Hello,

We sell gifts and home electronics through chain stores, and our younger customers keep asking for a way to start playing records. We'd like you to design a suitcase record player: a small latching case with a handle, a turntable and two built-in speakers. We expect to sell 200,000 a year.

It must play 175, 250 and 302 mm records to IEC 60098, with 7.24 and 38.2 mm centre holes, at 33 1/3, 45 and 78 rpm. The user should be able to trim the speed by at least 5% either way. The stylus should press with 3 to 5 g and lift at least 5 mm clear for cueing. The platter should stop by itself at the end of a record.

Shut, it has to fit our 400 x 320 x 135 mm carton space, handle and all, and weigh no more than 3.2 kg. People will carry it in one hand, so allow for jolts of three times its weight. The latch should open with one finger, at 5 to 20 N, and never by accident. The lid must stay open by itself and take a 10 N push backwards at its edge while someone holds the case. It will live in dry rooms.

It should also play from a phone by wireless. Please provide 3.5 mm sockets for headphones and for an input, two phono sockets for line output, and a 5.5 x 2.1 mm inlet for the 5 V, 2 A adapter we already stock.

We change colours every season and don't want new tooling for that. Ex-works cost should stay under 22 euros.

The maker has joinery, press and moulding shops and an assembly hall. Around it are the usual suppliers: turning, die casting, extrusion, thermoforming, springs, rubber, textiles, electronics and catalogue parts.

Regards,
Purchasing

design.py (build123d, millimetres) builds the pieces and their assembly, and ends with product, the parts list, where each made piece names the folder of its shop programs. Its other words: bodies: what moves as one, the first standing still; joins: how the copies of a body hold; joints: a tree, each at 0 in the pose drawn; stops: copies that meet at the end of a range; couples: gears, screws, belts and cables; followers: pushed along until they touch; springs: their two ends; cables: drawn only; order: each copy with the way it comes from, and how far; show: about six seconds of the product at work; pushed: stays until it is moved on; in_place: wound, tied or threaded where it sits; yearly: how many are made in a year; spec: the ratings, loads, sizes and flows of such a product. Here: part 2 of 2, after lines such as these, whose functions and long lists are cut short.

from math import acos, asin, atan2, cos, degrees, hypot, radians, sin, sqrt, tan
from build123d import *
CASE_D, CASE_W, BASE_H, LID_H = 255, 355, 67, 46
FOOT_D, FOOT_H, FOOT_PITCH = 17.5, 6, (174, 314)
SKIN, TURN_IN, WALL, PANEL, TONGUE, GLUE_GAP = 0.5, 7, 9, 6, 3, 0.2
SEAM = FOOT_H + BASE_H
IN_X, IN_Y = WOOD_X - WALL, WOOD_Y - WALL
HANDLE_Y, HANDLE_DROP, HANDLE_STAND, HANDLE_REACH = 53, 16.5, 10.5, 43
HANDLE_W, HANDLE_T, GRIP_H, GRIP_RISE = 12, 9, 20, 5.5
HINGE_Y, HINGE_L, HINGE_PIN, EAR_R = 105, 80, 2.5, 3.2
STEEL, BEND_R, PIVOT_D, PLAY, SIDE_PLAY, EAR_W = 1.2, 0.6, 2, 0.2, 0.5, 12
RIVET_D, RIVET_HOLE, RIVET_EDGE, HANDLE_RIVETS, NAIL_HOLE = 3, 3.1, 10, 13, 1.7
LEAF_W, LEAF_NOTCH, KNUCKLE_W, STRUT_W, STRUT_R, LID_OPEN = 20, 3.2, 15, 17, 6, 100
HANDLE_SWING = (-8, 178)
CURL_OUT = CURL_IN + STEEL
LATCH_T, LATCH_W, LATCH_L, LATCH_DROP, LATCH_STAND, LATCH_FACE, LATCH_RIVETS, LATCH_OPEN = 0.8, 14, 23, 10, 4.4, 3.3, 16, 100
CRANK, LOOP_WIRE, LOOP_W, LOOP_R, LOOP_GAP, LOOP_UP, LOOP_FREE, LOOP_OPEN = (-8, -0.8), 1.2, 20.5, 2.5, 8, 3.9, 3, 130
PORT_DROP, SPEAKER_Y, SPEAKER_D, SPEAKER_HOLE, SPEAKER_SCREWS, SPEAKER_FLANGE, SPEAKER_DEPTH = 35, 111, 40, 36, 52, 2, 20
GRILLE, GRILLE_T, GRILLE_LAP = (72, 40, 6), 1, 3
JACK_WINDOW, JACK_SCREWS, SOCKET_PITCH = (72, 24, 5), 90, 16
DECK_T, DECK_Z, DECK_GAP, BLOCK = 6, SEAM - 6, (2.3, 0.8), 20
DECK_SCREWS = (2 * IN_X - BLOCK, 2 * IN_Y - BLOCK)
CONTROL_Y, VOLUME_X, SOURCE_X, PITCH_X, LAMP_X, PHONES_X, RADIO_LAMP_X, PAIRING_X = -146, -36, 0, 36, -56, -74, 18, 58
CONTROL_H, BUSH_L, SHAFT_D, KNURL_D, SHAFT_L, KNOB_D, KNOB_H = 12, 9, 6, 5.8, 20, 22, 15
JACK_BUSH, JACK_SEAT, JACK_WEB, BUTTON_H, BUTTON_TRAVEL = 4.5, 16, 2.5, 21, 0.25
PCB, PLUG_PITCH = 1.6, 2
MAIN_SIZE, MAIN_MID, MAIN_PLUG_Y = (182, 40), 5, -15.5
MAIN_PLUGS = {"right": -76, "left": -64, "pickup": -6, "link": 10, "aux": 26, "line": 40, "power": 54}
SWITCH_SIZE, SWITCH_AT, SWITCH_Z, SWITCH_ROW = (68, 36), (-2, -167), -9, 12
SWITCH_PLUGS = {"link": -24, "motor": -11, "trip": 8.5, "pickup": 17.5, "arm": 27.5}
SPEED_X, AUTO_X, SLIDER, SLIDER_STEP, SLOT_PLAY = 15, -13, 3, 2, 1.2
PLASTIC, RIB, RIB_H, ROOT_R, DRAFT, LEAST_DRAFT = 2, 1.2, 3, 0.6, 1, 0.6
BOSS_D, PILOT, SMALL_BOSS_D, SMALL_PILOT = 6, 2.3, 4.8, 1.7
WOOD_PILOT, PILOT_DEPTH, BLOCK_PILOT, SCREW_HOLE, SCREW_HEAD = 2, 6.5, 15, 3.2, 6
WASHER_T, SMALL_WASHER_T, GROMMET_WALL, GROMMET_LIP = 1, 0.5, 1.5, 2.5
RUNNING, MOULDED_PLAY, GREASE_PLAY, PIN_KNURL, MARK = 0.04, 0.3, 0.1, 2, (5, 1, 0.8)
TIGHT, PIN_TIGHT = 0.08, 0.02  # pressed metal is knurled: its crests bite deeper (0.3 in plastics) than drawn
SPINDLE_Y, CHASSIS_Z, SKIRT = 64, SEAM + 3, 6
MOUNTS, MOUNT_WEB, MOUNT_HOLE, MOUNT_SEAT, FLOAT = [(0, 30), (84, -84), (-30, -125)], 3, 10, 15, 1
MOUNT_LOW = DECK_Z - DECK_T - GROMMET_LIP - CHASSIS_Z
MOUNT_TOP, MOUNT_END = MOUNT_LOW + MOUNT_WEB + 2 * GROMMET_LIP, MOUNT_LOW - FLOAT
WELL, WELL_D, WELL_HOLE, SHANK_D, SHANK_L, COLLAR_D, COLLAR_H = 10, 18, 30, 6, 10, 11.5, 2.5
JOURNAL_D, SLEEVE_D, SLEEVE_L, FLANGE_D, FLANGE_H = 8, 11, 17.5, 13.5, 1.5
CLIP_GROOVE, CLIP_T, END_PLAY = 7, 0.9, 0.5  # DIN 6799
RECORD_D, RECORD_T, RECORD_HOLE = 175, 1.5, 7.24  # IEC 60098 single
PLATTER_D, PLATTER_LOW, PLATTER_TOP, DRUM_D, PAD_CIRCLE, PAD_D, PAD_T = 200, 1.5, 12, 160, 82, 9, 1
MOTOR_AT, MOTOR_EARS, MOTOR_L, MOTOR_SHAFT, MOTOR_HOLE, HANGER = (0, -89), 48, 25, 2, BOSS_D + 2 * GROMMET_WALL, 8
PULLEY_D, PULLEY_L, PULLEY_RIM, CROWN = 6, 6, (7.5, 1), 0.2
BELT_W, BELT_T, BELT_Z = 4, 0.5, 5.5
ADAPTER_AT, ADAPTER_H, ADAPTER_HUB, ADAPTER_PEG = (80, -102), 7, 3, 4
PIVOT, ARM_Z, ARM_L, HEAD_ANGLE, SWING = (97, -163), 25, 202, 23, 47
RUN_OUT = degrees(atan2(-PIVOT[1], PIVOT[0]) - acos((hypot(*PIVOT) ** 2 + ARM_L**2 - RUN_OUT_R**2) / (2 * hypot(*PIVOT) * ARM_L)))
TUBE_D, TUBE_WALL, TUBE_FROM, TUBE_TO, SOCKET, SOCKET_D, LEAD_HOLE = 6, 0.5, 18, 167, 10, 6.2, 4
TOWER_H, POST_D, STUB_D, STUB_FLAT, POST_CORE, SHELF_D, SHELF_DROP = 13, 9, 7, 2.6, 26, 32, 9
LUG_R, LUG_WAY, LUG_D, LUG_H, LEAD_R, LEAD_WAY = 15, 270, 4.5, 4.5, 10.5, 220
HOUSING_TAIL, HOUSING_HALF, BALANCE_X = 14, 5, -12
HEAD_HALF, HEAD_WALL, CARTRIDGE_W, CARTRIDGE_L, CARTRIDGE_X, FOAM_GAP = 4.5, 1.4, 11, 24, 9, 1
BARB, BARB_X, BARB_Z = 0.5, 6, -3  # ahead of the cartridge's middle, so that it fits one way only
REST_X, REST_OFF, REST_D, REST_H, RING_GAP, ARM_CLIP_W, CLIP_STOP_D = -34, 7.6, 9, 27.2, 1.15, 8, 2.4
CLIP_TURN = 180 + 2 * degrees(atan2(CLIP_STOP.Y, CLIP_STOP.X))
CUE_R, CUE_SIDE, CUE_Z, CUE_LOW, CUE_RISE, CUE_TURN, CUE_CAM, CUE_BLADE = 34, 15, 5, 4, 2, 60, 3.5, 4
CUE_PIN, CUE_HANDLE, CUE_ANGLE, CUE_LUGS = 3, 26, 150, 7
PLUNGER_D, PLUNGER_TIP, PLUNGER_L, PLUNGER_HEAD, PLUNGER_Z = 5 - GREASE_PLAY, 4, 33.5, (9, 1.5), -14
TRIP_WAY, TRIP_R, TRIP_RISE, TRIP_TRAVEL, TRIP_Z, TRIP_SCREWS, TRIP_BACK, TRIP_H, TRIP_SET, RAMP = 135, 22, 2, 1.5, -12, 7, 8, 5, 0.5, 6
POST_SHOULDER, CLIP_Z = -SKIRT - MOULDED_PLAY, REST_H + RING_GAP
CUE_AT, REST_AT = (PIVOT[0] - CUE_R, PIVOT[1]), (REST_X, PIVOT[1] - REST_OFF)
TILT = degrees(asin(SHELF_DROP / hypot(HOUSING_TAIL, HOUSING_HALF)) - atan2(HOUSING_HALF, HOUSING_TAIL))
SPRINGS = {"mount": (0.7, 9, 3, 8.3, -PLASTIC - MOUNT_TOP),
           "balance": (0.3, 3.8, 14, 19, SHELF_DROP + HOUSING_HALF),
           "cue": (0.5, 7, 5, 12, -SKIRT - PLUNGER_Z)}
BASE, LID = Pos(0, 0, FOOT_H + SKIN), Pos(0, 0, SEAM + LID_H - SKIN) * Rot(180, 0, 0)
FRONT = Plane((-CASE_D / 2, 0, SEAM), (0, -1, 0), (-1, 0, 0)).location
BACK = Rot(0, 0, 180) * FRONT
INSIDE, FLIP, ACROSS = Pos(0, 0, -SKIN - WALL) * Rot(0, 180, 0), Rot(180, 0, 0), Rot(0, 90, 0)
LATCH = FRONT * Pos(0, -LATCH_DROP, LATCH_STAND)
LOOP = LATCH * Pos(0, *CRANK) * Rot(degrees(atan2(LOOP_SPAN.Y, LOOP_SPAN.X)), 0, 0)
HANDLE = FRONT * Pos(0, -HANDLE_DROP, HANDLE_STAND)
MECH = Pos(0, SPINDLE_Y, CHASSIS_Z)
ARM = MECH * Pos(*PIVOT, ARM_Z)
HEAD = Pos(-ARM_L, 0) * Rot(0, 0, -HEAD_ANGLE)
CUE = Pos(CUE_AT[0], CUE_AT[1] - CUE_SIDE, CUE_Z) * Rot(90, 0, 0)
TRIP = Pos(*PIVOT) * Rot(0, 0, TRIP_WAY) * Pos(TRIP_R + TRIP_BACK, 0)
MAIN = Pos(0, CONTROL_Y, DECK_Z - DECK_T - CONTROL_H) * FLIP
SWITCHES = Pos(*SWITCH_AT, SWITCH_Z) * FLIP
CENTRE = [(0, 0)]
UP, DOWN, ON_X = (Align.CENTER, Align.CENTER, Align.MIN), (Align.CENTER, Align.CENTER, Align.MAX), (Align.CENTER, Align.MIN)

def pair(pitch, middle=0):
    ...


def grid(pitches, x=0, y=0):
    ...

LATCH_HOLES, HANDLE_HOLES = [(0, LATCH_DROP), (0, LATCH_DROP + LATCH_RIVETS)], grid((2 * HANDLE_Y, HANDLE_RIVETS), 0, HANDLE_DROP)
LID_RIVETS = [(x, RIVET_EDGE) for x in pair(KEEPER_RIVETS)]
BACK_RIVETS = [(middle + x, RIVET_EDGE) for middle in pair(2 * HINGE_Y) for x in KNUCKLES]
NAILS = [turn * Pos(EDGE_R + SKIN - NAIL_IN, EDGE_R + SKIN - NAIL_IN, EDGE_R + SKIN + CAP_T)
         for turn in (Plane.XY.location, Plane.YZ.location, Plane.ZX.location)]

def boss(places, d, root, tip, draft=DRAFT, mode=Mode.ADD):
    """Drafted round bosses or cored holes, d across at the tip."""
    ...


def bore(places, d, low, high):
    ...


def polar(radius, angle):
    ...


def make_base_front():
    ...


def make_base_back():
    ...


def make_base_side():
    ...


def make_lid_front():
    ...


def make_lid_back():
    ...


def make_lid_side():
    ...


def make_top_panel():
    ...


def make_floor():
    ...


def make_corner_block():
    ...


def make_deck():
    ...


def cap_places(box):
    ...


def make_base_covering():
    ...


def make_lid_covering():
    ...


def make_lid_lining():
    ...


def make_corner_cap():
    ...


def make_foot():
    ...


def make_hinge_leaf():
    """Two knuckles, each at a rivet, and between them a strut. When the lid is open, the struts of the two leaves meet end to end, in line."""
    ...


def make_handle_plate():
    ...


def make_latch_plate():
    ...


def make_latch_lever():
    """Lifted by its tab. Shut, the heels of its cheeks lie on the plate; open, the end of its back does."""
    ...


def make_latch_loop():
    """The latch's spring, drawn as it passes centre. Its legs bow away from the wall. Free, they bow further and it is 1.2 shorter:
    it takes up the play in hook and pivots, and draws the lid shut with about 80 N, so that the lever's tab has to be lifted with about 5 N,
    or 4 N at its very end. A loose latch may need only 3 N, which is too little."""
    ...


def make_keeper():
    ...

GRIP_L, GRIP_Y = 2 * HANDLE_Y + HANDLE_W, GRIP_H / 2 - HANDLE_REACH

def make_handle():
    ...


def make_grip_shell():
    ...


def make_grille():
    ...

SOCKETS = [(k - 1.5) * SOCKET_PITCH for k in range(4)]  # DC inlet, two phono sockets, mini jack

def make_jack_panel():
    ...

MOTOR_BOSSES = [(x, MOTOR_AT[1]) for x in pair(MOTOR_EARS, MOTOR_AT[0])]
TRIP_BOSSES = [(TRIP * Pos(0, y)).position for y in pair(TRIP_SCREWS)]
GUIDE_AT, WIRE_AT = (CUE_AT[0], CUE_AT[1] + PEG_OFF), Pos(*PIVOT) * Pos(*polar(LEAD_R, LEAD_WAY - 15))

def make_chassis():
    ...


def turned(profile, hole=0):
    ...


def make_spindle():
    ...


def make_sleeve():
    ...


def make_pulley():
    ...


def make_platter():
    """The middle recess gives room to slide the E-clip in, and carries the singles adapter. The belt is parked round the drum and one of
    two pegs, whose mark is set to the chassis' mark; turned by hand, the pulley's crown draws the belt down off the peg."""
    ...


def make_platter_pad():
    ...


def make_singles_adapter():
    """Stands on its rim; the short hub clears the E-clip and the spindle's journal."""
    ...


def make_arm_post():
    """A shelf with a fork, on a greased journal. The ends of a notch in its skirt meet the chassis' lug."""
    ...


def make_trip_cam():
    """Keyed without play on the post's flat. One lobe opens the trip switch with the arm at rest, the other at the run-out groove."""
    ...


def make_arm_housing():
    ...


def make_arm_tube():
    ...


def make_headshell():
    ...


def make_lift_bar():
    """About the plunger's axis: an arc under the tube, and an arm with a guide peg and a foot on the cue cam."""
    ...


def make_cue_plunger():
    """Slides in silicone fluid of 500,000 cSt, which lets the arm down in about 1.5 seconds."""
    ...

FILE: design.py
def make_cue_lever():
    """The cam passes its corner and rests on a flat at either end, where a heel meets the chassis."""
    high = CUE_LOW + CUE_RISE
    corner = Vector(-(high - CUE_LOW * cos(radians(CUE_TURN))) / sin(radians(CUE_TURN)), CUE_LOW)
    heel = Vector(4, -CUE_Z).rotate(Axis.Z, CUE_TURN)
    with BuildPart() as lever:
        with BuildSketch():
            Polygon((1.5, CUE_LOW), corner, corner + polar(3.5, 180 + CUE_TURN), (-2, -3), (2, -3), (3.2, 0), align=None)
        extrude(amount=-CUE_CAM, taper=LEAST_DRAFT)
        with BuildSketch():
            Polygon((-4, -CUE_Z), (2, -3.5), heel, (1.5, CUE_LOW), corner, align=None)
            with Locations(polar(CUE_HANDLE / 2, CUE_ANGLE)):
                SlotOverall(CUE_HANDLE, 7, rotation=CUE_ANGLE)
        extrude(amount=CUE_BLADE, taper=LEAST_DRAFT)
        bore(CENTRE, CUE_PIN + PLAY, -CUE_CAM, CUE_BLADE)
    return lever.part


def make_arm_clip():
    """Turns on the rest's spigot, pressed against a washer by an O-ring."""
    with BuildPart() as clip:
        with BuildSketch():
            with Locations((0, REST_OFF / 2)):
                SlotCenterToCenter(REST_OFF, ARM_CLIP_W, rotation=90)
            Circle((SMALL_BOSS_D + MOULDED_PLAY) / 2, mode=Mode.SUBTRACT)
        extrude(amount=PLASTIC)
        boss([(0, REST_OFF + 1.5)], 3.5, PLASTIC, 2 * PLASTIC)
    return clip.part


def make_knob():
    roof = KNOB_H - PLASTIC
    with BuildPart() as knob:
        boss(CENTRE, KNOB_D - 1, 0, KNOB_H, 2)
        fillet(knob.edges().sort_by(Axis.Z)[-1], 1.5)
        boss(CENTRE, KNOB_D - 1 - 2 * PLASTIC, 0, roof, 2, Mode.SUBTRACT)
        boss(CENTRE, 9.5, roof, roof - 8)
        fillet(knob.edges().filter_by_position(Axis.Z, roof - 0.01, roof + 0.01), ROOT_R)
        bore(CENTRE, KNURL_D - TIGHT, roof - SHAFT_D, roof)  # for a 6 mm split shaft with 18 teeth
        boss(CENTRE, SHAFT_D, roof - 8, roof - SHAFT_D, 3, Mode.SUBTRACT)
        with Locations((6, 0, KNOB_H)):  # pointer
            Box(*MARK, mode=Mode.SUBTRACT)
    return knob.part


def make_main_board():
    with BuildPart() as board, Locations((MAIN_MID, 0)):
        Box(*MAIN_SIZE, PCB, align=UP)
    return board.part


def make_switch_board():
    with BuildPart() as board:
        Box(*SWITCH_SIZE, PCB, align=UP)
        bore([(0, y) for y in pair(2 * SWITCH_ROW)], SCREW_HOLE, 0, PCB)
    return board.part


def make_spring(name):
    wire, outer, _, _, fitted = SPRINGS[name]
    return make_ring(outer - 2 * wire, outer, fitted)


# ---- Bought parts
def make_ring(hole, outside, height):
    with BuildPart() as ring:
        Cylinder(outside / 2, height, align=UP)
        Hole(hole / 2)
    return ring.part


def dome(d, height):
    radius = (d * d / 4 + height**2) / (2 * height)
    with BuildPart() as head:
        with Locations((0, 0, height - radius)):
            Sphere(radius)
        split(bisect_by=Plane.XY)
    return head.part


def make_nail():
    with BuildPart() as nail:
        add(dome(6.2, 1.2))
        add(turned([(0.8, 0), (0.8, -5), (0.1, -6.5)]))
    return nail.part


def make_rivet(d, grip):
    with BuildPart() as rivet:
        Cylinder(d / 2, grip, align=DOWN)
        head = dome(1.75 * d, 0.6 * d)
        with Locations(Pos(), Pos(0, 0, -grip) * FLIP):
            add(head)
    return rivet.part


def make_screw(d, length):
    with BuildPart() as screw:
        add(turned([(0.95 * d, 0.83 * d), (0.95 * d, 0), (d / 2, 0), (d / 2, 0.8 * d - length), (0.1 * d, -length)]))
        fillet(screw.edges().sort_by(Axis.Z)[-1], 0.35 * d)
        with BuildSketch(Plane.XY.offset(0.83 * d)), PolarLocations(0, 2, angular_range=180):
            Rectangle(d, 0.25 * d)
        extrude(amount=-0.45 * d, mode=Mode.SUBTRACT)
    return screw.part


def make_deck_screw():
    with BuildPart() as screw:
        add(turned([(3, 0), (1.5, -1.5), (1.5, -16.4), (0.1, -20)]))
        with PolarLocations(0, 2, angular_range=180):
            Box(3, 0.7, 2.4, mode=Mode.SUBTRACT)
    return screw.part


def make_nut(d):
    with BuildPart() as nut:
        with BuildSketch():
            RegularPolygon(d / 2 + 1.5, 6, major_radius=False)
            Circle(d / 2, mode=Mode.SUBTRACT)
        extrude(amount=2)
    return nut.part


def make_e_clip():
    with BuildPart() as clip:
        add(make_ring(CLIP_GROOVE, 14, CLIP_T))
        with Locations((4, 0)):
            Box(8, 5.8, 2, mode=Mode.SUBTRACT)
    return clip.part


def make_grommet(hole, panel):
    neck, rim, lip, top = hole / 2, hole / 2 + 1.25, GROMMET_LIP, panel + 2 * GROMMET_LIP
    return turned([(rim, top), (rim, top - lip), (neck, top - lip), (neck, lip), (rim, lip), (rim, 0)], hole - 2 * GROMMET_WALL)


def make_motor():
    with BuildPart() as motor:
        with BuildSketch():
            SlotCenterToCenter(MOTOR_EARS, 14)
        extrude(amount=-1)
        Cylinder(16.5, MOTOR_L, align=DOWN)
        Cylinder(3.5, 2, align=UP)
        bore([(x, 0) for x in pair(MOTOR_EARS)], MOTOR_HOLE, -1, 0)
        bore(CENTRE, MOTOR_SHAFT + 0.05, -10, 2)
        bore([(x, 4) for x in pair(14)], 3.5, -MOTOR_L, 2 - MOTOR_L)
    return motor.part


def make_motor_shaft():
    plain, knurl = MOTOR_SHAFT / 2, (MOTOR_SHAFT + PIN_TIGHT) / 2
    return turned([(knurl, 12), (knurl, 6), (plain, 6), (plain, -10)])


def make_belt():
    drum, pulley, apart = DRUM_D / 2, PULLEY_D / 2, -MOTOR_AT[1]
    wrap = degrees(acos((drum - pulley) / apart))
    with BuildPart() as belt:
        with BuildSketch():
            for lift, mode in ((BELT_T, Mode.ADD), (0, Mode.SUBTRACT)):
                with BuildLine():
                    large = CenterArc((0, 0), drum + lift, wrap - 90, 360 - 2 * wrap)
                    small = CenterArc(MOTOR_AT, pulley + lift, -wrap - 90, 2 * wrap)
                    Line(large @ 1, small @ 0)
                    Line(small @ 1, large @ 0)
                make_face(mode=mode)
        extrude(amount=BELT_W / 2, both=True)
    return belt.part


def make_cartridge():
    with BuildPart() as cartridge:
        with Locations((CARTRIDGE_X, 0, HEAD_HALF - HEAD_WALL - FOAM_GAP)):
            Box(CARTRIDGE_L, CARTRIDGE_W, 9.5, align=DOWN)
        with Locations((BARB_X, 0, BARB_Z)), GridLocations(0, CARTRIDGE_W, 1, 2):
            Box(5, 1.2, 2, align=DOWN, mode=Mode.SUBTRACT)
        boss(CENTRE, 0.1, -7, PLATTER_TOP + PAD_T + RECORD_T - ARM_Z, 20)  # stylus
    return cartridge.part


def make_cartridge_pad():
    """Squeezed by a third, it presses the cartridge onto the headshell's barbs."""
    with BuildPart() as pad, Locations((BARB_X, 0, HEAD_HALF - HEAD_WALL)):
        Box(15, 8, 1.5, align=DOWN)
    return pad.part


def make_speaker():
    with BuildPart() as speaker:
        with BuildSketch():  # frame with its gasket and two ears
            Circle(SPEAKER_D / 2)
            SlotCenterToCenter(SPEAKER_SCREWS, 9)
        extrude(amount=SPEAKER_FLANGE)
        boss(CENTRE, 26, SPEAKER_FLANGE, 10, 35)
        Cylinder(12, SPEAKER_DEPTH, align=UP)
        Cone(SPEAKER_HOLE / 2, 7, 5, align=UP, mode=Mode.SUBTRACT)
        bore([(x, 0) for x in pair(SPEAKER_SCREWS)], SCREW_HOLE, 0, SPEAKER_FLANGE)
    return speaker.part


def make_dc_inlet():
    with BuildPart() as inlet:
        add(turned([(5, 2), (5, 0), (4, 0), (4, -8), (3.25, -8), (3.25, -13)]))
        with Locations((0, 0, -8)):  # for a 5.5 x 2.1 barrel plug
            add(make_ring(2, 5.8, 10), mode=Mode.SUBTRACT)
    return inlet.part


def make_phono_socket():
    with BuildPart() as socket:  # for an 8.3 mm phono plug
        add(turned([(4.15, 9), (4.15, 1), (5, 1), (5, 0), (3, 0), (3, -7), (2.5, -7), (2.5, -12)]))
        bore(CENTRE, 3.3, -3, 9)
    return socket.part


def make_control():
    """Body of a potentiometer or rotary switch, with its threaded bush upward."""
    with BuildPart() as body:
        Box(11, 11, CONTROL_H, align=DOWN)
        add(make_ring(SHAFT_D + 0.05, 7, BUSH_L))
    return body.part


def make_mini_jack():
    with BuildPart() as jack:
        Box(11, 11, CONTROL_H, align=DOWN)
        Cylinder(3, JACK_BUSH, align=UP)
        bore(CENTRE, 3.6, JACK_BUSH - 14.5, JACK_BUSH)  # for an IEC 60603-11 plug, 3.5 x 14
    return jack.part


def make_tactile_switch():
    with BuildPart() as switch:
        Box(6, 6, 3.6, align=UP)
        bore(CENTRE, 3.6, 1, 3.6)
    return switch.part


def make_control_shaft():
    with BuildPart() as shaft:
        Cylinder(SHAFT_D / 2, BUSH_L + 2, align=UP)
        Cylinder(KNURL_D / 2, SHAFT_L, align=UP)
    return shaft.part


def make_slide_switch(steps):
    with BuildPart() as switch:
        Box(9 + steps * SLIDER_STEP, 6, 5.5, align=DOWN)
        with Locations((0, 0, -2)):
            Box(SLIDER + steps * SLIDER_STEP, SLIDER + 0.1, 4, align=DOWN, mode=Mode.SUBTRACT)
    return switch.part


def make_slider():
    with BuildPart() as slider, Locations((0, 0, -2)):
        Box(SLIDER, SLIDER, 10, align=DOWN)
    return slider.part


def make_trip_switch():
    """Opens at half its travel. Its slots set the trip point: 0.1 along them is 1 at the stylus."""
    with BuildPart() as switch:
        with BuildSketch():
            with Locations((-1, 0)):
                Rectangle(8, 13)
            with GridLocations(0, TRIP_SCREWS, 1, 2):
                SlotCenterToCenter(2 * TRIP_SET, 2.3, mode=Mode.SUBTRACT)
        extrude(amount=-TRIP_H)
        bore([Pos(0, 0, -TRIP_H / 2) * ACROSS], 2.1, -5, 1)
    return switch.part


def make_trip_button():
    with BuildPart() as button:
        Cylinder(1, 6, align=UP)
        fillet(button.edges().sort_by(Axis.Z)[0], 0.9)
    return button.part


def make_pin(d, length):
    """Polished, and knurled only at the end that goes in last and stays in the near wall."""
    knurl = (d + PIN_TIGHT) / 2
    return turned([(knurl, length), (knurl, length - PIN_KNURL), (d / 2, length - PIN_KNURL), (d / 2, 0)])

FRONT_WALL = Plane((-IN_X, 0, 0), (0, -1, 0), (-1, 0, 0)).location
SIDE_WALLS = [Rot(0, 0, turn) * Plane.XZ.offset(IN_Y).location for turn in (0, 180)]
HINGES = [BACK * Pos(x, 0, CURL_OUT) for x in pair(2 * HINGE_Y)]
PORTS = [FRONT * Pos(x, -PORT_DROP) for x in pair(2 * SPEAKER_Y)]
JACKS = BACK * Pos(0, -PORT_DROP) * INSIDE
MOTOR = MECH * Pos(*MOTOR_AT, -PLASTIC - GROMMET_LIP)
HANDLE_GRIP, LATCH_GRIP, WALL_GRIP = HANDLE_W + SIDE_PLAY + 2 * STEEL, LATCH_W + SIDE_PLAY + 2 * LATCH_T, STEEL + SKIN + WALL


def control(x, z=0):
    return Pos(x, CONTROL_Y, DECK_Z - DECK_T + z)


if __name__ == "__main__":
    base_side, lid_side, block, cap, nail = make_base_side(), make_lid_side(), make_corner_block(), make_corner_cap(), make_nail()
    foot, leaf, handle_plate, grille, speaker = make_foot(), make_hinge_leaf(), make_handle_plate(), make_grille(), make_speaker()
    rivet, lid_rivet = make_rivet(RIVET_D, WALL_GRIP), make_rivet(RIVET_D, WALL_GRIP + SKIN)
    washer, o_ring, knob = make_ring(SCREW_HOLE, 12, WASHER_T), Torus(3, 0.75), make_knob()
    long_screw, short_screw = make_screw(2.9, 9.5), make_screw(2.9, 8)
    rotary, shaft, mini_jack, slider = make_control(), make_control_shaft(), make_mini_jack(), make_slider()
    lamp = turned([(0.8, 7), (1.5, 6), (1.5, 2), (1.9, 2), (1.9, -CONTROL_H)])
    caps = cap_places(BASE) + cap_places(LID)
    spigots = [MECH * Pos(*REST_AT, CLIP_Z + PLASTIC), MECH * Pos(*ADAPTER_AT, ADAPTER_PEG + PLASTIC)]
    washers = [MECH * Pos(*p, z) * FLIP for places, z in ((MOUNTS, MOUNT_END), ([PIVOT], TRIP_Z), (MOTOR_BOSSES, -HANGER)) for p in places]
    assembly = Compound(children=[
        BASE * make_floor(),  # Floor-1
        BASE * FRONT_WALL * make_base_front(),  # Base front-1
        BASE * Rot(0, 0, 180) * FRONT_WALL * make_base_back(),  # Base back-1
        *[BASE * place * base_side for place in SIDE_WALLS],  # Base side
        *[Pos(x, y, DECK_Z - DECK_T) * block for x, y in grid(DECK_SCREWS)],  # Corner block
        BASE * make_base_covering(),  # Base covering-1
        LID * make_top_panel(),  # Top panel-1
        LID * FRONT_WALL * make_lid_front(),  # Lid front-1
        LID * Rot(0, 0, 180) * FRONT_WALL * make_lid_back(),  # Lid back-1
        *[LID * place * lid_side for place in SIDE_WALLS],  # Lid side
        LID * make_lid_covering(),  # Lid covering-1
        LID * make_lid_lining(),  # Lid lining-1
        *[place * cap for place in caps],  # Corner cap
        *[place * spot * nail for place in caps for spot in NAILS],  # Nail
        *[Pos(x, y, FOOT_H) * FLIP * foot for x, y in grid(FOOT_PITCH)],  # Foot
        *[Pos(x, y, FOOT_H / 2) * FLIP * long_screw for x, y in grid(FOOT_PITCH)],  # Foot screw
        *[place * Rot(0, 0, turn) * leaf for turn in (0, 180) for place in HINGES],  # Hinge leaf
        *[place * Pos(HINGE_L / 2, 0) * ACROSS * make_rivet(HINGE_PIN, HINGE_L) for place in HINGES],  # Hinge pin
        *[wall * Pos(x, -y, STEEL) * rivet for wall, holes in ((FRONT, HANDLE_HOLES), (BACK, BACK_RIVETS)) for x, y in holes],  # Base rivet
        *[wall * Pos(x, y, STEEL) * lid_rivet for wall, holes in ((FRONT, LID_RIVETS), (BACK, BACK_RIVETS)) for x, y in holes],  # Lid rivet
        FRONT * make_keeper(),  # Keeper-1
        FRONT * Pos(0, -LATCH_DROP) * make_latch_plate(),  # Latch plate-1
        *[FRONT * Pos(x, -y, LATCH_T) * make_rivet(RIVET_D, LATCH_T + SKIN + WALL) for x, y in LATCH_HOLES],  # Latch rivet
        LATCH * make_latch_lever(),  # Latch lever-1
        LOOP * make_latch_loop(),  # Latch loop-1
        LATCH * Pos(LATCH_GRIP / 2, 0) * ACROSS * make_rivet(PIVOT_D, LATCH_GRIP),  # Latch pin-1
        *[FRONT * Pos(x, -HANDLE_DROP) * handle_plate for x in pair(2 * HANDLE_Y)],  # Handle plate
        HANDLE * make_handle(),  # Handle-1
        HANDLE * Pos(0, GRIP_Y, HANDLE_T / 2) * make_grip_shell(),  # Grip shell-1
        *[HANDLE * Pos(x, 0) * ACROSS * make_rivet(PIVOT_D, HANDLE_GRIP) for x in pair(2 * HANDLE_Y, HANDLE_GRIP / 2)],  # Handle pin
        *[port * Pos(0, 0, -SKIN - GRILLE_T) * grille for port in PORTS],  # Grille
        *[port * INSIDE * speaker for port in PORTS],  # Speaker
        *[port * INSIDE * Pos(x, 0, SPEAKER_FLANGE) * short_screw for port in PORTS for x in pair(SPEAKER_SCREWS)],  # Speaker screw
        JACKS * make_jack_panel(),  # Jack panel-1
        *[JACKS * Pos(x, 0, PLASTIC) * short_screw for x in pair(JACK_SCREWS)],  # Panel screw
        JACKS * Pos(SOCKETS[0], 0) * FLIP * make_dc_inlet(),  # DC inlet-1
        JACKS * Pos(SOCKETS[0], 0, PLASTIC) * make_nut(8),  # Inlet nut-1
        *[JACKS * Pos(x, 0) * FLIP * make_phono_socket() for x in SOCKETS[1:3]],  # Phono socket
        *[JACKS * Pos(x, 0, PLASTIC) * make_nut(6) for x in SOCKETS[1:3]],  # Socket nut
        JACKS * Pos(SOCKETS[3], 0, PLASTIC) * FLIP * mini_jack,  # Input jack-1
        JACKS * Pos(SOCKETS[3], 0) * FLIP * make_nut(6),  # Socket nut-3
        Pos(0, 0, DECK_Z) * make_deck(),  # Deck-1
        *[Pos(x, y, DECK_Z) * make_deck_screw() for x, y in grid(DECK_SCREWS)],  # Deck screw
        MAIN * make_main_board(),  # Main board-1
        control(VOLUME_X) * rotary,  # Volume pot-1
        control(VOLUME_X) * shaft,  # Volume shaft-1
        control(SOURCE_X) * rotary,  # Source switch-1
        control(SOURCE_X) * shaft,  # Source shaft-1
        control(PITCH_X) * rotary,  # Pitch pot-1
        control(PITCH_X) * shaft,  # Pitch shaft-1
        *[control(x, DECK_T) * make_nut(7) for x in (VOLUME_X, SOURCE_X, PITCH_X)],  # Control nut
        *[control(x, SHAFT_L + PLASTIC - KNOB_H) * knob for x in (VOLUME_X, SOURCE_X, PITCH_X)],  # Knob
        control(PHONES_X) * mini_jack,  # Headphone jack-1
        control(PHONES_X, JACK_WEB) * make_nut(6),  # Socket nut-4
        control(LAMP_X) * lamp,  # Lamp-1
        control(RADIO_LAMP_X) * lamp,  # Radio lamp-1
        control(PAIRING_X, -CONTROL_H) * make_tactile_switch(),  # Pairing switch-1
        control(PAIRING_X, -CONTROL_H) * turned([(1.5, BUTTON_H), (1.75, 3.6), (1.75, 1 + BUTTON_TRAVEL)]),  # Pairing button-1
        MECH * make_chassis(),  # Chassis-1
        *[MECH * Pos(*p, MOUNT_LOW) * make_grommet(MOUNT_HOLE, MOUNT_WEB) for p in MOUNTS],  # Mount grommet
        *[MECH * Pos(*p, MOUNT_TOP) * make_spring("mount") for p in MOUNTS],  # Mount spring
        *[place * washer for place in washers],  # Washer
        *[place * Pos(0, 0, WASHER_T) * long_screw for place in washers[:4]],  # Post screw
        *[place * Pos(0, 0, WASHER_T) * short_screw for place in washers[4:]],  # Motor screw
        *[MECH * Pos(*p, -HANGER) * make_grommet(MOTOR_HOLE, 1) for p in MOTOR_BOSSES],  # Motor grommet
        MOTOR * make_motor(),  # Motor-1
        MOTOR * make_motor_shaft(),  # Motor shaft-1
        MECH * Pos(*MOTOR_AT, BELT_Z) * make_pulley(),  # Pulley-1
        MECH * Pos(0, 0, BELT_Z) * make_belt(),  # Belt-1
        MECH * Pos(0, 0, -WELL) * make_spindle(),  # Spindle-1
        MECH * Pos(0, 0, COLLAR_H - WELL) * make_sleeve(),  # Sleeve-1
        MECH * Pos(0, 0, COLLAR_H - WELL + SLEEVE_L + END_PLAY) * make_e_clip(),  # E-clip-1
        MECH * make_platter(),  # Platter-1
        *[MECH * Pos(*polar(PAD_CIRCLE, 120 * k), PLATTER_TOP) * make_platter_pad() for k in range(3)],  # Platter pad
        MECH * Pos(0, 0, PLATTER_TOP + PAD_T) * make_ring(RECORD_HOLE, RECORD_D, RECORD_T),  # Record-1
        ARM * make_arm_post(),  # Arm post-1
        MECH * Pos(*PIVOT, TRIP_Z) * make_trip_cam(),  # Trip cam-1
        ARM * make_arm_housing(),  # Arm housing-1
        ARM * Pos(0, 10) * Rot(90, 0, 0) * make_pin(PIVOT_D, 20),  # Cross pin-1
        ARM * Pos(BALANCE_X, 0, -SHELF_DROP) * make_spring("balance"),  # Balance spring-1
        ARM * Pos(-TUBE_TO, 0) * ACROSS * make_arm_tube(),  # Arm tube-1
        ARM * make_headshell(),  # Headshell-1
        ARM * HEAD * make_cartridge_pad(),  # Cartridge pad-1
        ARM * HEAD * make_cartridge(),  # Cartridge-1
        MECH * Pos(*CUE_AT) * make_lift_bar(),  # Lift bar-1
        MECH * Pos(*CUE_AT, PLUNGER_Z) * make_cue_plunger(),  # Cue plunger-1
        MECH * Pos(*CUE_AT, PLUNGER_Z) * make_spring("cue"),  # Cue spring-1
        MECH * CUE * make_cue_lever(),  # Cue lever-1
        MECH * CUE * Pos(0, 0, -CUE_LUGS) * make_pin(CUE_PIN, 2 * CUE_LUGS),  # Cue pin-1
        MECH * Pos(*REST_AT, REST_H + RING_GAP / 2) * o_ring,  # Friction ring-1
        MECH * Pos(*REST_AT, CLIP_Z) * make_arm_clip(),  # Arm clip-1
        MECH * Pos(*ADAPTER_AT, ADAPTER_PEG + PLASTIC / 2) * o_ring,  # Friction ring-2
        MECH * Pos(*ADAPTER_AT) * make_singles_adapter(),  # Singles adapter-1
        *[place * make_ring(2.4, 7, SMALL_WASHER_T) for place in spigots],  # Spigot washer
        *[place * Pos(0, 0, SMALL_WASHER_T) * make_screw(2.2, 6.5) for place in spigots],  # Spigot screw
        MECH * TRIP * Pos(0, 0, -HANGER) * make_trip_switch(),  # Trip switch-1
        MECH * TRIP * Pos(TRIP_RISE - TRIP_BACK, 0, -HANGER - TRIP_H / 2) * ACROSS * make_trip_button(),  # Trip button-1
        *[MECH * Pos(p) * Pos(0, 0, -HANGER - TRIP_H) * FLIP * make_screw(2.2, 9.5) for p in TRIP_BOSSES],  # Trip screw
        MECH * SWITCHES * make_switch_board(),  # Switch board-1
        *[MECH * SWITCHES * Pos(0, y, PCB) * short_screw for y in pair(2 * SWITCH_ROW)],  # Board screw
        MECH * SWITCHES * Pos(SPEED_X, SWITCH_ROW) * make_slide_switch(2),  # Speed switch-1
        MECH * SWITCHES * Pos(SPEED_X, SWITCH_ROW) * slider,  # Speed slider-1
        MECH * SWITCHES * Pos(AUTO_X, SWITCH_ROW) * make_slide_switch(1),  # Auto-stop switch-1
        MECH * SWITCHES * Pos(AUTO_X - SLIDER_STEP / 2, SWITCH_ROW) * slider,  # Auto-stop slider-1
    ])


def copies(name, first, last):
    return [f"{name}-{k}" for k in range(first, last + 1)]


def one(*names):
    return [f"{name}-1" for name in names]


def at(place, *point):
    return list((place * Pos(*point)).position)


def made(material, finish, *names, **more):
    return {name: {"folder": name.lower().replace(" ", "_"), "material": material, "finish": finish, **more} for name in names}


def bought(what, *names, **more):
    return {name: {"bought": what, **more} for name in names}


def thread(male, d, pitch, length):
    return [{"male": male, "d": d, "pitch": pitch, "from": [0, 0, 0], "to": [0, 0, length]}]


def rotary_control(kind, body, shaft):
    what = f"{kind}, 6 mm split knurled shaft"
    return {**bought(what, body, finish="zinc steel", grams=5, threads=thread(True, 7, 0.75, BUSH_L)),
            **bought(what, shaft, finish="aluminium", grams=1)}


def joint(name, kind, place, axis, travel=None, on="frame", **more):
    return {"name": name, "type": kind, "on": on, "moves": name, "at": at(place), "axis": axis, **({"range": travel} if travel else {}), **more}


def put(names, way=None, travel=40):
    return {"put": [names] if isinstance(names, str) else names, **({"from": way, "travel": travel} if way else {})}


ABOVE, BELOW, AHEAD, BEHIND, LEFT, RIGHT = [0, 0, 1], [0, 0, -1], [-1, 0, 0], [1, 0, 0], [0, 1, 0], [0, -1, 0]


def cap_steps(box, first):
    """Each cap goes on along its corner's diagonal, and is nailed on three faces."""
    steps = []
    for k, place in enumerate(cap_places(box), first):
        turn = Rot(*place.orientation)
        steps.append(put(f"Corner cap-{k}", at(turn, *Vector(1, 1, 1).normalized())))
        steps += [put(f"Nail-{3 * k - 2 + n}", list(Plane(turn * spot).z_dir), 10) for n, spot in enumerate(NAILS)]
    return steps


def leads(count, *stations, d=1.2):
    """Wires side by side. A station: body, middle point, direction, and the step from wire to wire."""
    return [{"d": d, "finish": f"{colour} plastic",
             "through": [[body, list(Vector(point) + Vector(step) * (k - (count - 1) / 2)), way] for body, point, way, step in stations]}
            for k, colour in zip(range(count), ("red", "black", "white", "yellow"))]


def main_plug(name, shift=0):
    return "frame", at(MAIN, MAIN_PLUGS[name] + shift, MAIN_PLUG_Y, PCB), ABOVE, (PLUG_PITCH, 0, 0)


def switch_plug(name, way=ABOVE):
    return "frame", at(MECH * SWITCHES, SWITCH_PLUGS[name], -SWITCH_ROW, PCB), way, (PLUG_PITCH, 0, 0)


def socket(number, depth):
    return "frame", at(JACKS, SOCKETS[number], 0, depth), AHEAD, (0, -3, 0)


def low(x, y, way, z=20):
    return "frame", [x, y, z], way, (1.4, 0, 0) if way == RIGHT else (0, 0.6, 0)


GREY, BLACK, UNLATCHED = "#4d4d4f plastic", "black plastic", {"latch": LATCH_OPEN, "loop": LOOP_OPEN}
OPEN = {**UNLATCHED, "lid": LID_OPEN}
product = {
    "name": "Suitcase record player",
    "yearly": 200000,
    "pieces": {
        **made("MDF", "MDF", "Floor", "Base front", "Base back", "Base side", "Top panel", "Lid front", "Lid back", "Lid side"),
        **made("MDF", "black paint", "Deck"),
        **made("pine", "pine", "Corner block"),
        **made("leather", "#4d4d4f leather", "Base covering", "Lid covering"),  # grained PU leatherette
        **made("fabric", "dark grey fabric", "Lid lining"),
        **made("steel DC01", "nickel", "Corner cap", "Hinge leaf", "Keeper", "Latch plate", "Latch lever", "Handle plate"),
        **made("steel DC01", "black paint", "Grille"),
        **made("rubber", "black rubber", "Foot", "Platter pad"),
        **made("ABS", GREY, "Handle", "Grip shell"),
        **made("ABS", BLACK, "Jack panel", "Chassis", "Platter", "Singles adapter", "Arm housing", "Headshell", "Knob"),
        **made("acetal (POM)", BLACK, "Arm post", "Trip cam", "Lift bar", "Cue lever", "Arm clip"),

        **made("cold-heading steel C10C", "nickel", "Spindle"),

        **made("cold-heading steel C10C", "zinc steel", "Cue plunger"),
        **made("brass C360", "brass", "Sleeve", "Pulley"),
        **made("aluminium 6063-T6", "aluminium", "Arm tube"),
        **made("spring steel", "steel", "Mount spring", "Balance spring", "Cue spring"),
        **made("stainless spring steel 301", "stainless steel", "Latch loop", flexible=True),
        **made("FR4", "green plastic", "Main board", "Switch board"),
        **bought("dome-head nail 1.6 x 6.5", "Nail", finish="nickel", material="steel"),
        **bought(f"RIVET {RIVET_D}x{WALL_GRIP:g}", "Base rivet", finish="nickel"),
        **bought(f"RIVET {RIVET_D}x{WALL_GRIP + SKIN:g}", "Lid rivet", finish="nickel"),
        **bought(f"RIVET {RIVET_D}x{LATCH_T + SKIN + WALL:g}", "Latch rivet", finish="nickel"),
        **bought(f"RIVET {HINGE_PIN}x{HINGE_L}", "Hinge pin", finish="nickel"),
        **bought(f"RIVET {PIVOT_D}x{LATCH_GRIP:g}", "Latch pin", finish="nickel"),
        **bought(f"RIVET {PIVOT_D}x{HANDLE_GRIP:g}", "Handle pin", finish="nickel"),
        **bought("TAPPING 2.9x9.5", "Foot screw", "Post screw"),
        **bought("TAPPING 2.9x8", "Speaker screw", "Panel screw", "Motor screw", "Board screw"),
        **bought("TAPPING 2.2x9.5", "Trip screw"),
        **bought("TAPPING 2.2x6.5", "Spigot screw"),
        **bought("WOOD 3x20", "Deck screw", finish="blackened steel"),
        **bought(f"polished pin 2 x 20, knurled for {PIN_KNURL} at one end", "Cross pin", finish="steel", material="steel"),
        **bought(f"polished pin 3 x 14, knurled for {PIN_KNURL} at one end", "Cue pin", finish="steel", material="steel"),
        **bought("DIN6799 7", "E-clip"),
        **bought("ORING 4.5x1.5", "Friction ring"),
        **bought("wide washer 3.2 x 12 x 1", "Washer", finish="zinc steel", material="steel"),
        **bought("wide washer 2.4 x 7 x 0.5", "Spigot washer", finish="zinc steel", material="steel"),
        **bought("self-adhesive foam pad 15 x 8 x 1.5", "Cartridge pad", finish="black rubber", material="foam"),
        **bought("serrated panel nut M6x0.5", "Socket nut", finish="nickel", material="brass", threads=thread(False, 6, 0.5, 2)),
        **bought("serrated panel nut M7x0.75", "Control nut", finish="nickel", material="brass", threads=thread(False, 7, 0.75, 2)),
        **bought("serrated panel nut M8x1", "Inlet nut", finish="nickel", material="brass", threads=thread(False, 8, 1, 2)),
        **bought("rubber grommet 7 x 10 for a 3 mm panel", "Mount grommet", finish="black rubber", material="rubber"),
        **bought("rubber grommet 6 x 9 for a 1 mm panel", "Motor grommet", finish="black rubber", material="rubber"),
        **bought("flat rubber belt 4 x 0.5, 490 round before stretching", "Belt", finish="black rubber", material="rubber"),
        **bought("governed DC turntable motor 5 V 0.5 W, 750 to 2100 rpm, 2 mm knurled shaft, slower with more resistance", "Motor", finish="zinc steel", grams=50),
        **bought("governed DC turntable motor 5 V 0.5 W, 750 to 2100 rpm, 2 mm knurled shaft, slower with more resistance", "Motor shaft", finish="steel", material="steel"),
        # the guard is pulled off for play, and left out here
        **bought("ceramic stereo cartridge with stylus and push-on guard", "Cartridge", finish="red plastic", grams=4),
        **bought("loudspeaker 40 mm with two ears, 4 ohm 3 W", "Speaker", finish="blackened steel", grams=30),
        **bought("JACK 5.5x2.1", "DC inlet"),  # its plug-in adapter, 5 V 2 A, is left out
        **bought("phono panel socket 8.3 mm", "Phono socket", finish="nickel", grams=3, threads=thread(True, 6, 0.5, -7)),
        **bought("3.5 mm stereo jack socket with break contacts on tip and ring", "Input jack", "Headphone jack",
                 finish=BLACK, grams=3, threads=thread(True, 6, 0.5, JACK_BUSH)),
        **rotary_control("dual potentiometer 50k log with switch 3 A", "Volume pot", "Volume shaft"),
        **rotary_control("rotary switch 3 poles 3 ways", "Source switch", "Source shaft"),
        **rotary_control("potentiometer 1k within 10% with centre detent", "Pitch pot", "Pitch shaft"),
        **bought("slide switch 2 poles 3 ways 0.3 A", "Speed switch", "Speed slider", finish=BLACK, grams=0.5),
        **bought("slide switch 2 ways 0.3 A", "Auto-stop switch", "Auto-stop slider", finish=BLACK, grams=0.5),
        **bought("leaf switch with slotted holes, normally closed, 0.1 N 0.5 A", "Trip switch", "Trip button", finish="white plastic"),
        **bought("red LED lamp 3 mm on a 14 mm spacer", "Lamp", finish="red plastic", grams=0.3),
        **bought("blue LED lamp 3 mm on a 14 mm spacer", "Radio lamp", finish="blue plastic", grams=0.3),
        **bought(f"tactile switch 6 x 6 x {BUTTON_H}, 1.6 N 50 mA", "Pairing switch", "Pairing button", finish=BLACK, grams=0.3),
        **bought("175 mm vinyl record", "Record", finish=BLACK, material="PVC", grams=40, prop=True),
    },
    "bodies": {
        "frame": [],
        "lid": one("Top panel", "Lid front", "Lid back", "Lid covering", "Lid lining", "Keeper") + copies("Lid side", 1, 2)
        + copies("Corner cap", 5, 8) + copies("Nail", 13, 24) + copies("Hinge leaf", 3, 4) + copies("Lid rivet", 1, 10),
        "latch": one("Latch lever"),
        "loop": one("Latch loop"),
        "handle": one("Handle", "Grip shell"),
        "motor": one("Motor shaft", "Pulley"),
        "platter": one("Platter", "Sleeve", "Record") + copies("Platter pad", 1, 3),
        "swing": one("Arm post", "Trip cam", "Balance spring") + ["Washer-4", "Post screw-4"],
        "tilt": one("Arm housing", "Cross pin", "Arm tube", "Headshell", "Cartridge pad", "Cartridge"),
        "cue": one("Cue lever"),
        "lift": one("Lift bar", "Cue plunger"),
        "clip": one("Arm clip"),
        "trip": one("Trip button"),
        "speed": one("Speed slider"),
        "auto-stop": one("Auto-stop slider"),
        "volume": ["Volume shaft-1", "Knob-1"],
        "source": ["Source shaft-1", "Knob-2"],
        "pitch": ["Pitch shaft-1", "Knob-3"],
        "pairing": one("Pairing button"),
    },
    "joins": [
        *[[f"{box} {wall}", other, "glue"] for box, panel in (("Base", "Floor-1"), ("Lid", "Top panel-1"))
          for wall in ("front-1", "back-1", "side-1", "side-2") for other in (panel, f"{box} covering-1")],
        *[[f"{box} {wall}-1", side, "glue"] for box in ("Base", "Lid") for wall in ("front", "back") for side in copies(f"{box} side", 1, 2)],
        *[[block, other, "glue"] for k, block in enumerate(copies("Corner block", 1, 4))
          for other in ("Floor-1", f"Base side-{k % 2 + 1}", "Base front-1" if k < 2 else "Base back-1")],
        ["Base covering-1", "Floor-1", "glue"], ["Lid covering-1", "Top panel-1", "glue"],
        *[["Lid lining-1", board, "glue"] for board in one("Top panel", "Lid front", "Lid back") + copies("Lid side", 1, 2)],
        *[[grille, "Base front-1", "glue"] for grille in copies("Grille", 1, 2)],
        *[[pad, "Platter-1", "glue"] for pad in copies("Platter pad", 1, 3)],
        *[["Record-1", pad, "rests"] for pad in copies("Platter pad", 1, 3)],
        ["Grip shell-1", "Handle-1", "weld"],  # ultrasonic; the ridge that melts is left off
        ["Cartridge-1", "Headshell-1", "snap"],
        # the tube is bonded in a jig, since a plain press fit would work loose in ABS
        *[one(*two) + ["glue"] for two in (("Arm tube", "Arm housing"), ("Arm tube", "Headshell"), ("Cartridge pad", "Headshell"))],
        *[one(*two) + ["press"] for two in (("Spindle", "Chassis"), ("Sleeve", "Platter"), ("Pulley", "Motor shaft"),
                                            ("Cross pin", "Arm housing"), ("Cue plunger", "Lift bar"), ("Cue pin", "Chassis"))],
        ["Singles adapter-1", "Friction ring-2", "press"],  # pushed on by hand, and pulled off for use
        *[[f"Knob-{k}", f"{name} shaft-1", "press"] for k, name in enumerate(("Volume", "Source", "Pitch"), 1)],
        *[[part, "Main board-1", "solder"]
          for part in one("Volume pot", "Source switch", "Pitch pot", "Headphone jack", "Lamp", "Radio lamp", "Pairing switch")],
        *[[part, "Switch board-1", "solder"] for part in one("Speed switch", "Auto-stop switch")],
    ],
    "joints": [
        joint("latch", "hinge", LATCH, LEFT, [0, LATCH_OPEN], holds_by=one("Latch loop", "Keeper")),
        joint("loop", "hinge", LOOP, RIGHT, [0, LOOP_OPEN], on="latch"),  # slides up the keeper, and is then tipped away by a finger
        joint("lid", "hinge", HINGES[0], LEFT, [0, LID_OPEN], after=UNLATCHED),
        joint("handle", "hinge", HANDLE, LEFT, HANDLE_SWING, holds_by="hand"),
        joint("motor", "hinge", MOTOR, BELOW),
        joint("platter", "hinge", MECH, BELOW),
        joint("clip", "hinge", MECH * Pos(*REST_AT, REST_H), ABOVE, [0, CLIP_TURN], after=OPEN, holds_by=one("Friction ring", "Arm clip")),
        joint("cue", "hinge", MECH * CUE, LEFT, [0, CUE_TURN], after={**OPEN, "clip": 180}, holds_by=one("Lift bar", "Cue lever")),
        joint("lift", "slide", MECH * Pos(*CUE_AT), ABOVE, [0, CUE_RISE + 0.2]),  # the cam's corner lifts a little past its flat
        # lifted over its rest by hand, the arm swings two degrees further out, to the lug
        joint("swing", "hinge", ARM, BELOW, [0, SWING], after={**OPEN, "clip": 180, "cue": CUE_TURN}),
        # off its rest and with no record under it, the arm sinks one degree further, onto the lift bar
        joint("tilt", "hinge", ARM, LEFT, [0, TILT], on="swing", after={**OPEN, "clip": 180}),
        joint("trip", "slide", MECH * TRIP * Pos(0, 0, -HANGER - TRIP_H / 2), [*polar(1, TRIP_WAY), 0], [-TRIP_TRAVEL, 0]),
        joint("speed", "slide", MECH * SWITCHES * Pos(SPEED_X, SWITCH_ROW), BEHIND, pair(2 * SLIDER_STEP),
              holds_by=one("Speed switch", "Speed slider")),
        joint("auto-stop", "slide", MECH * SWITCHES * Pos(AUTO_X, SWITCH_ROW), BEHIND, [0, SLIDER_STEP],
              holds_by=one("Auto-stop switch", "Auto-stop slider")),
        joint("volume", "hinge", control(VOLUME_X), BELOW, [0, 300], holds_by=one("Volume pot", "Volume shaft")),
        joint("source", "hinge", control(SOURCE_X), BELOW, [-30, 30], holds_by=one("Source switch", "Source shaft")),
        joint("pitch", "hinge", control(PITCH_X), BELOW, [-150, 150], holds_by=one("Pitch pot", "Pitch shaft")),
        joint("pairing", "slide", control(PAIRING_X), BELOW, [0, BUTTON_TRAVEL], holds_by=one("Pairing switch", "Pairing button")),
    ],
    "stops": [{"joint": name, "at": value, "between": two} for name, values, two in (
        ("latch", (0, LATCH_OPEN), one("Latch lever", "Latch plate")),
        ("lid", (0,), one("Lid covering", "Base covering")),
        ("lid", (LID_OPEN,), ["Hinge leaf-3", "Hinge leaf-1"]),
        ("handle", HANDLE_SWING[:1], one("Handle", "Base covering")),
        ("handle", HANDLE_SWING[1:], one("Grip shell", "Lid rivet")),
        ("clip", (0, CLIP_TURN), one("Arm clip", "Chassis")),
        ("cue", (0, CUE_TURN), one("Cue lever", "Chassis")),
        ("swing", (0,), one("Arm tube", "Chassis")),
        ("swing", (SWING,), one("Arm post", "Chassis")),
        ("tilt", (TILT,), one("Arm housing", "Arm post"))) for value in values],
    "couples": [{"follows": "platter", "drive": "motor", "between": one("Platter", "Pulley"), "belt": "Belt-1"}],
    "followers": [{"joint": "loop", "between": one("Latch loop", "Keeper"), "pushed": True},
                  {"joint": "lift", "between": one("Lift bar", "Cue lever"), "toward": -1},
                  {"joint": "tilt", "between": one("Arm tube", "Lift bar"), "toward": -1},
                  {"joint": "trip", "between": one("Trip button", "Trip cam"), "toward": -1}],
    "springs": [
        {"copy": "Balance spring-1", "from": ["swing", at(ARM, BALANCE_X, 0, -SHELF_DROP)], "to": ["tilt", at(ARM, BALANCE_X, 0, HOUSING_HALF)]},
        {"copy": "Cue spring-1", "from": ["frame", at(MECH, *CUE_AT, -SKIRT)], "to": ["lift", at(MECH, *CUE_AT, PLUNGER_Z)]},
    ],
    "cables": [  # each ends in a plug on its board; those from the case are 150 longer, so that the deck lifts out
        *leads(2, ("frame", at(PORTS[1] * INSIDE, 0, 0, SPEAKER_DEPTH), BEHIND, (0, 8, 0)), low(-84, -124, RIGHT), main_plug("right")),
        *leads(2, ("frame", at(PORTS[0] * INSIDE, 0, 0, SPEAKER_DEPTH), BEHIND, (0, 8, 0)), low(-76, 70, RIGHT), low(-64, -105, RIGHT), main_plug("left")),
        *leads(2, socket(0, 13), low(54, -30, RIGHT), low(54, -105, RIGHT), main_plug("power")),
        *leads(2, socket(1, 12), low(42, -30, RIGHT), low(42, -105, RIGHT), main_plug("line", PLUG_PITCH)),
        *leads(2, socket(2, 12), low(36, -30, RIGHT), low(38, -105, RIGHT), main_plug("line", -PLUG_PITCH)),
        *leads(3, socket(3, PLASTIC + CONTROL_H), low(42, 0, RIGHT), low(26, -105, RIGHT), main_plug("aux")),
        *leads(4, switch_plug("link", BELOW), low(-8, -112, RIGHT), main_plug("link")),
        *leads(4, ("frame", at(MOTOR, 0, -10, -MOTOR_L), BELOW, (3, 0, 0)), ("frame", [-7, -66, 36], RIGHT, (1.4, 0, 0)), switch_plug("motor")),
        *leads(2, ("frame", at(MECH * TRIP, -3.5, 0, -HANGER - TRIP_H), BELOW, (3, 3, 0)), low(40, -78, AHEAD, 44), switch_plug("trip")),
        *leads(3, ("tilt", at(ARM * HEAD, CARTRIDGE_X + CARTRIDGE_L / 2, 0, -0.5), BEHIND, (0, 0, 2)),
               *[("tilt", at(ARM, x, 0, 0), BEHIND, (0, 0, 0.6)) for x in (-TUBE_TO - 4, -TUBE_FROM)],
               ("tilt", at(ARM, -14.5, -4, -1), [1, -1, -0.5], (0, 0, 0.6)),
               ("swing", at(ARM, *polar(LEAD_R, LEAD_WAY), -SHELF_DROP), BELOW, (0.6, 0, 0)),
               *[("frame", at(MECH * WIRE_AT, 0, 0, z), BELOW, (0.6, 0, 0)) for z in (0, -16)],
               low(60, -106, AHEAD, 46), switch_plug("arm"), d=0.5),
        *leads(3, switch_plug("pickup", BELOW), low(4, -112, RIGHT, 28), main_plug("pickup")),  # one screened pair
    ],
    "order": [
        put("Floor-1"), put("Base side-1", RIGHT), put("Base side-2", LEFT), put("Base front-1", AHEAD), put("Base back-1", BEHIND),
        put(copies("Corner block", 1, 4), ABOVE, 70), put(copies("Grille", 1, 2), AHEAD),
        {"put": ["Base covering-1"], "in_place": "wound"},  # both coverings are folded round their boxes
        *cap_steps(BASE, 1),
        put(copies("Foot", 1, 4), BELOW), put(copies("Foot screw", 1, 4), BELOW),
        put("Latch plate-1", AHEAD), put(copies("Latch rivet", 1, 2), AHEAD), put("Latch lever-1", AHEAD), put("Latch pin-1", RIGHT),
        put(copies("Handle plate", 1, 2), AHEAD), put(copies("Base rivet", 1, 4), AHEAD),
        {"group": "grip", "steps": [put("Handle-1"), put("Grip shell-1", AHEAD)]}, put("@grip", AHEAD), put(copies("Handle pin", 1, 2), RIGHT, 18),
        put(copies("Speaker", 1, 2), BEHIND), put(copies("Speaker screw", 1, 4), BEHIND),
        {"group": "sockets", "steps": [
            put("Jack panel-1"), put(["DC inlet-1"] + copies("Phono socket", 1, 2), BEHIND), put(["Inlet nut-1"] + copies("Socket nut", 1, 2), AHEAD),
            put("Input jack-1", AHEAD), put("Socket nut-3", BEHIND)]},
        put("@sockets", AHEAD), put(copies("Panel screw", 1, 2), AHEAD),
        {"group": "top", "steps": [
            put("Top panel-1"), put("Lid side-1", LEFT), put("Lid side-2", RIGHT), put("Lid front-1", AHEAD), put("Lid back-1", BEHIND),
            put("Lid lining-1", BELOW, 50), {"put": ["Lid covering-1"], "in_place": "wound"}, *cap_steps(LID, 5),
            put("Keeper-1", AHEAD), put(copies("Lid rivet", 1, 2), AHEAD),
            put(copies("Hinge leaf", 3, 4), BEHIND), put(copies("Lid rivet", 3, 10), BEHIND)]},
        put(copies("Hinge leaf", 1, 2), BEHIND), put(copies("Base rivet", 5, 12), BEHIND),
        {"group": "drive", "steps": [put(one("Motor", "Motor shaft")), put("Pulley-1", ABOVE), put(copies("Motor grommet", 1, 2), ABOVE)]},
        {"group": "turntable", "steps": [put("Platter-1"), put("Sleeve-1", BELOW), put(copies("Platter pad", 1, 3), ABOVE)]},
        {"group": "tonearm", "steps": [
            put("Arm housing-1"), put("Arm tube-1", AHEAD), put("Headshell-1", AHEAD), put("Cartridge pad-1", BELOW), put("Cartridge-1", BELOW)]},
        {"group": "switches", "steps": [
            put("Switch board-1"), put(one("Speed switch", "Speed slider"), ABOVE), put(one("Auto-stop switch", "Auto-stop slider"), ABOVE)]},
        {"group": "mechanism", "steps": [
            put("Chassis-1"), put("Spindle-1", ABOVE), put("@drive", BELOW), put(copies("Washer", 5, 6), BELOW), put(copies("Motor screw", 1, 2), BELOW),
            put("Cue lever-1", ABOVE), put("Cue pin-1", RIGHT), put("Cue spring-1", BELOW), put("Cue plunger-1", BELOW), put("Lift bar-1", ABOVE),
            put("Arm post-1", ABOVE), put("Trip cam-1", BELOW), put("Washer-4", BELOW), put("Post screw-4", BELOW),
            put("Balance spring-1", ABOVE), put("@tonearm", ABOVE), put("Cross pin-1", RIGHT),
            # with the stylus in a gauge at the run-out, the switch is slid in until it opens, and screwed tight
            put(one("Trip switch", "Trip button"), BELOW), put(copies("Trip screw", 1, 2), BELOW),
            put(copies("Friction ring", 1, 2), ABOVE), put("Arm clip-1", ABOVE),
            put(copies("Spigot washer", 1, 2), ABOVE), put(copies("Spigot screw", 1, 2), ABOVE),
            put("@switches", BELOW), put(copies("Board screw", 1, 2), BELOW),
            put("@turntable", ABOVE), {"put": ["Belt-1"], "in_place": "wound"},  # it comes parked on the platter, and drops onto the pulley
            put("E-clip-1", AHEAD, 12), put("Singles adapter-1", ABOVE)]},
        {"group": "amplifier", "steps": [
            put("Main board-1"), put(one("Volume pot", "Volume shaft"), ABOVE), put(one("Source switch", "Source shaft"), ABOVE),
            put(one("Pitch pot", "Pitch shaft"), ABOVE), put(one("Pairing switch", "Pairing button"), ABOVE),
            put(one("Headphone jack", "Lamp", "Radio lamp"), ABOVE)]},
        {"group": "player", "steps": [
            put("Deck-1"), put(copies("Mount grommet", 1, 3), ABOVE), put(copies("Mount spring", 1, 3), ABOVE), put("@mechanism", ABOVE),
            put(copies("Washer", 1, 3), BELOW), put(copies("Post screw", 1, 3), BELOW),
            put("@amplifier", BELOW), put(copies("Control nut", 1, 3) + ["Socket nut-4"], ABOVE), put(copies("Knob", 1, 3), ABOVE)]},
        put("@player", ABOVE, 60), put(copies("Deck screw", 1, 4), ABOVE),
        put("Record-1", ABOVE),  # laid on by the user with the lid open
        put("@top", ABOVE, 60), put(copies("Hinge pin", 1, 2), LEFT, HINGE_L + 5),
        {"put": ["Latch loop-1"], "in_place": "opened"},  # its ends are sprung into the lever's cheeks
    ],
    "show": [{"move": {"latch": LATCH_OPEN}, "seconds": 0.4}, {"move": {"loop": LOOP_OPEN}, "seconds": 0.2}, {"move": {"lid": LID_OPEN}, "seconds": 1.1},
             {"move": {"latch": 0, "clip": 180, "volume": 160}, "seconds": 0.5}, {"light": True, "seconds": 0.2},
             {"move": {"cue": CUE_TURN}, "seconds": 0.4}, {"move": {"swing": 35, "motor": 3600}, "seconds": 0.8},
             {"move": {"cue": 0, "motor": 7600}, "seconds": 0.6, "steady": True},
             {"move": {"swing": RUN_OUT, "motor": 24300}, "seconds": 2.5, "steady": True}],
    "spec": {"volts": 5, "watts": 8, "grams": 2750, "size": [None, CASE_W, SEAM + LID_H],
             "work": [{"drive": "cue", "by": "finger", "out": "lift", "travel": CUE_RISE}],
             "loads": [{"on": "Handle-1", "newtons": 80, "way": BELOW}]},  # carrying: three times the weight, along the hanging handle
}
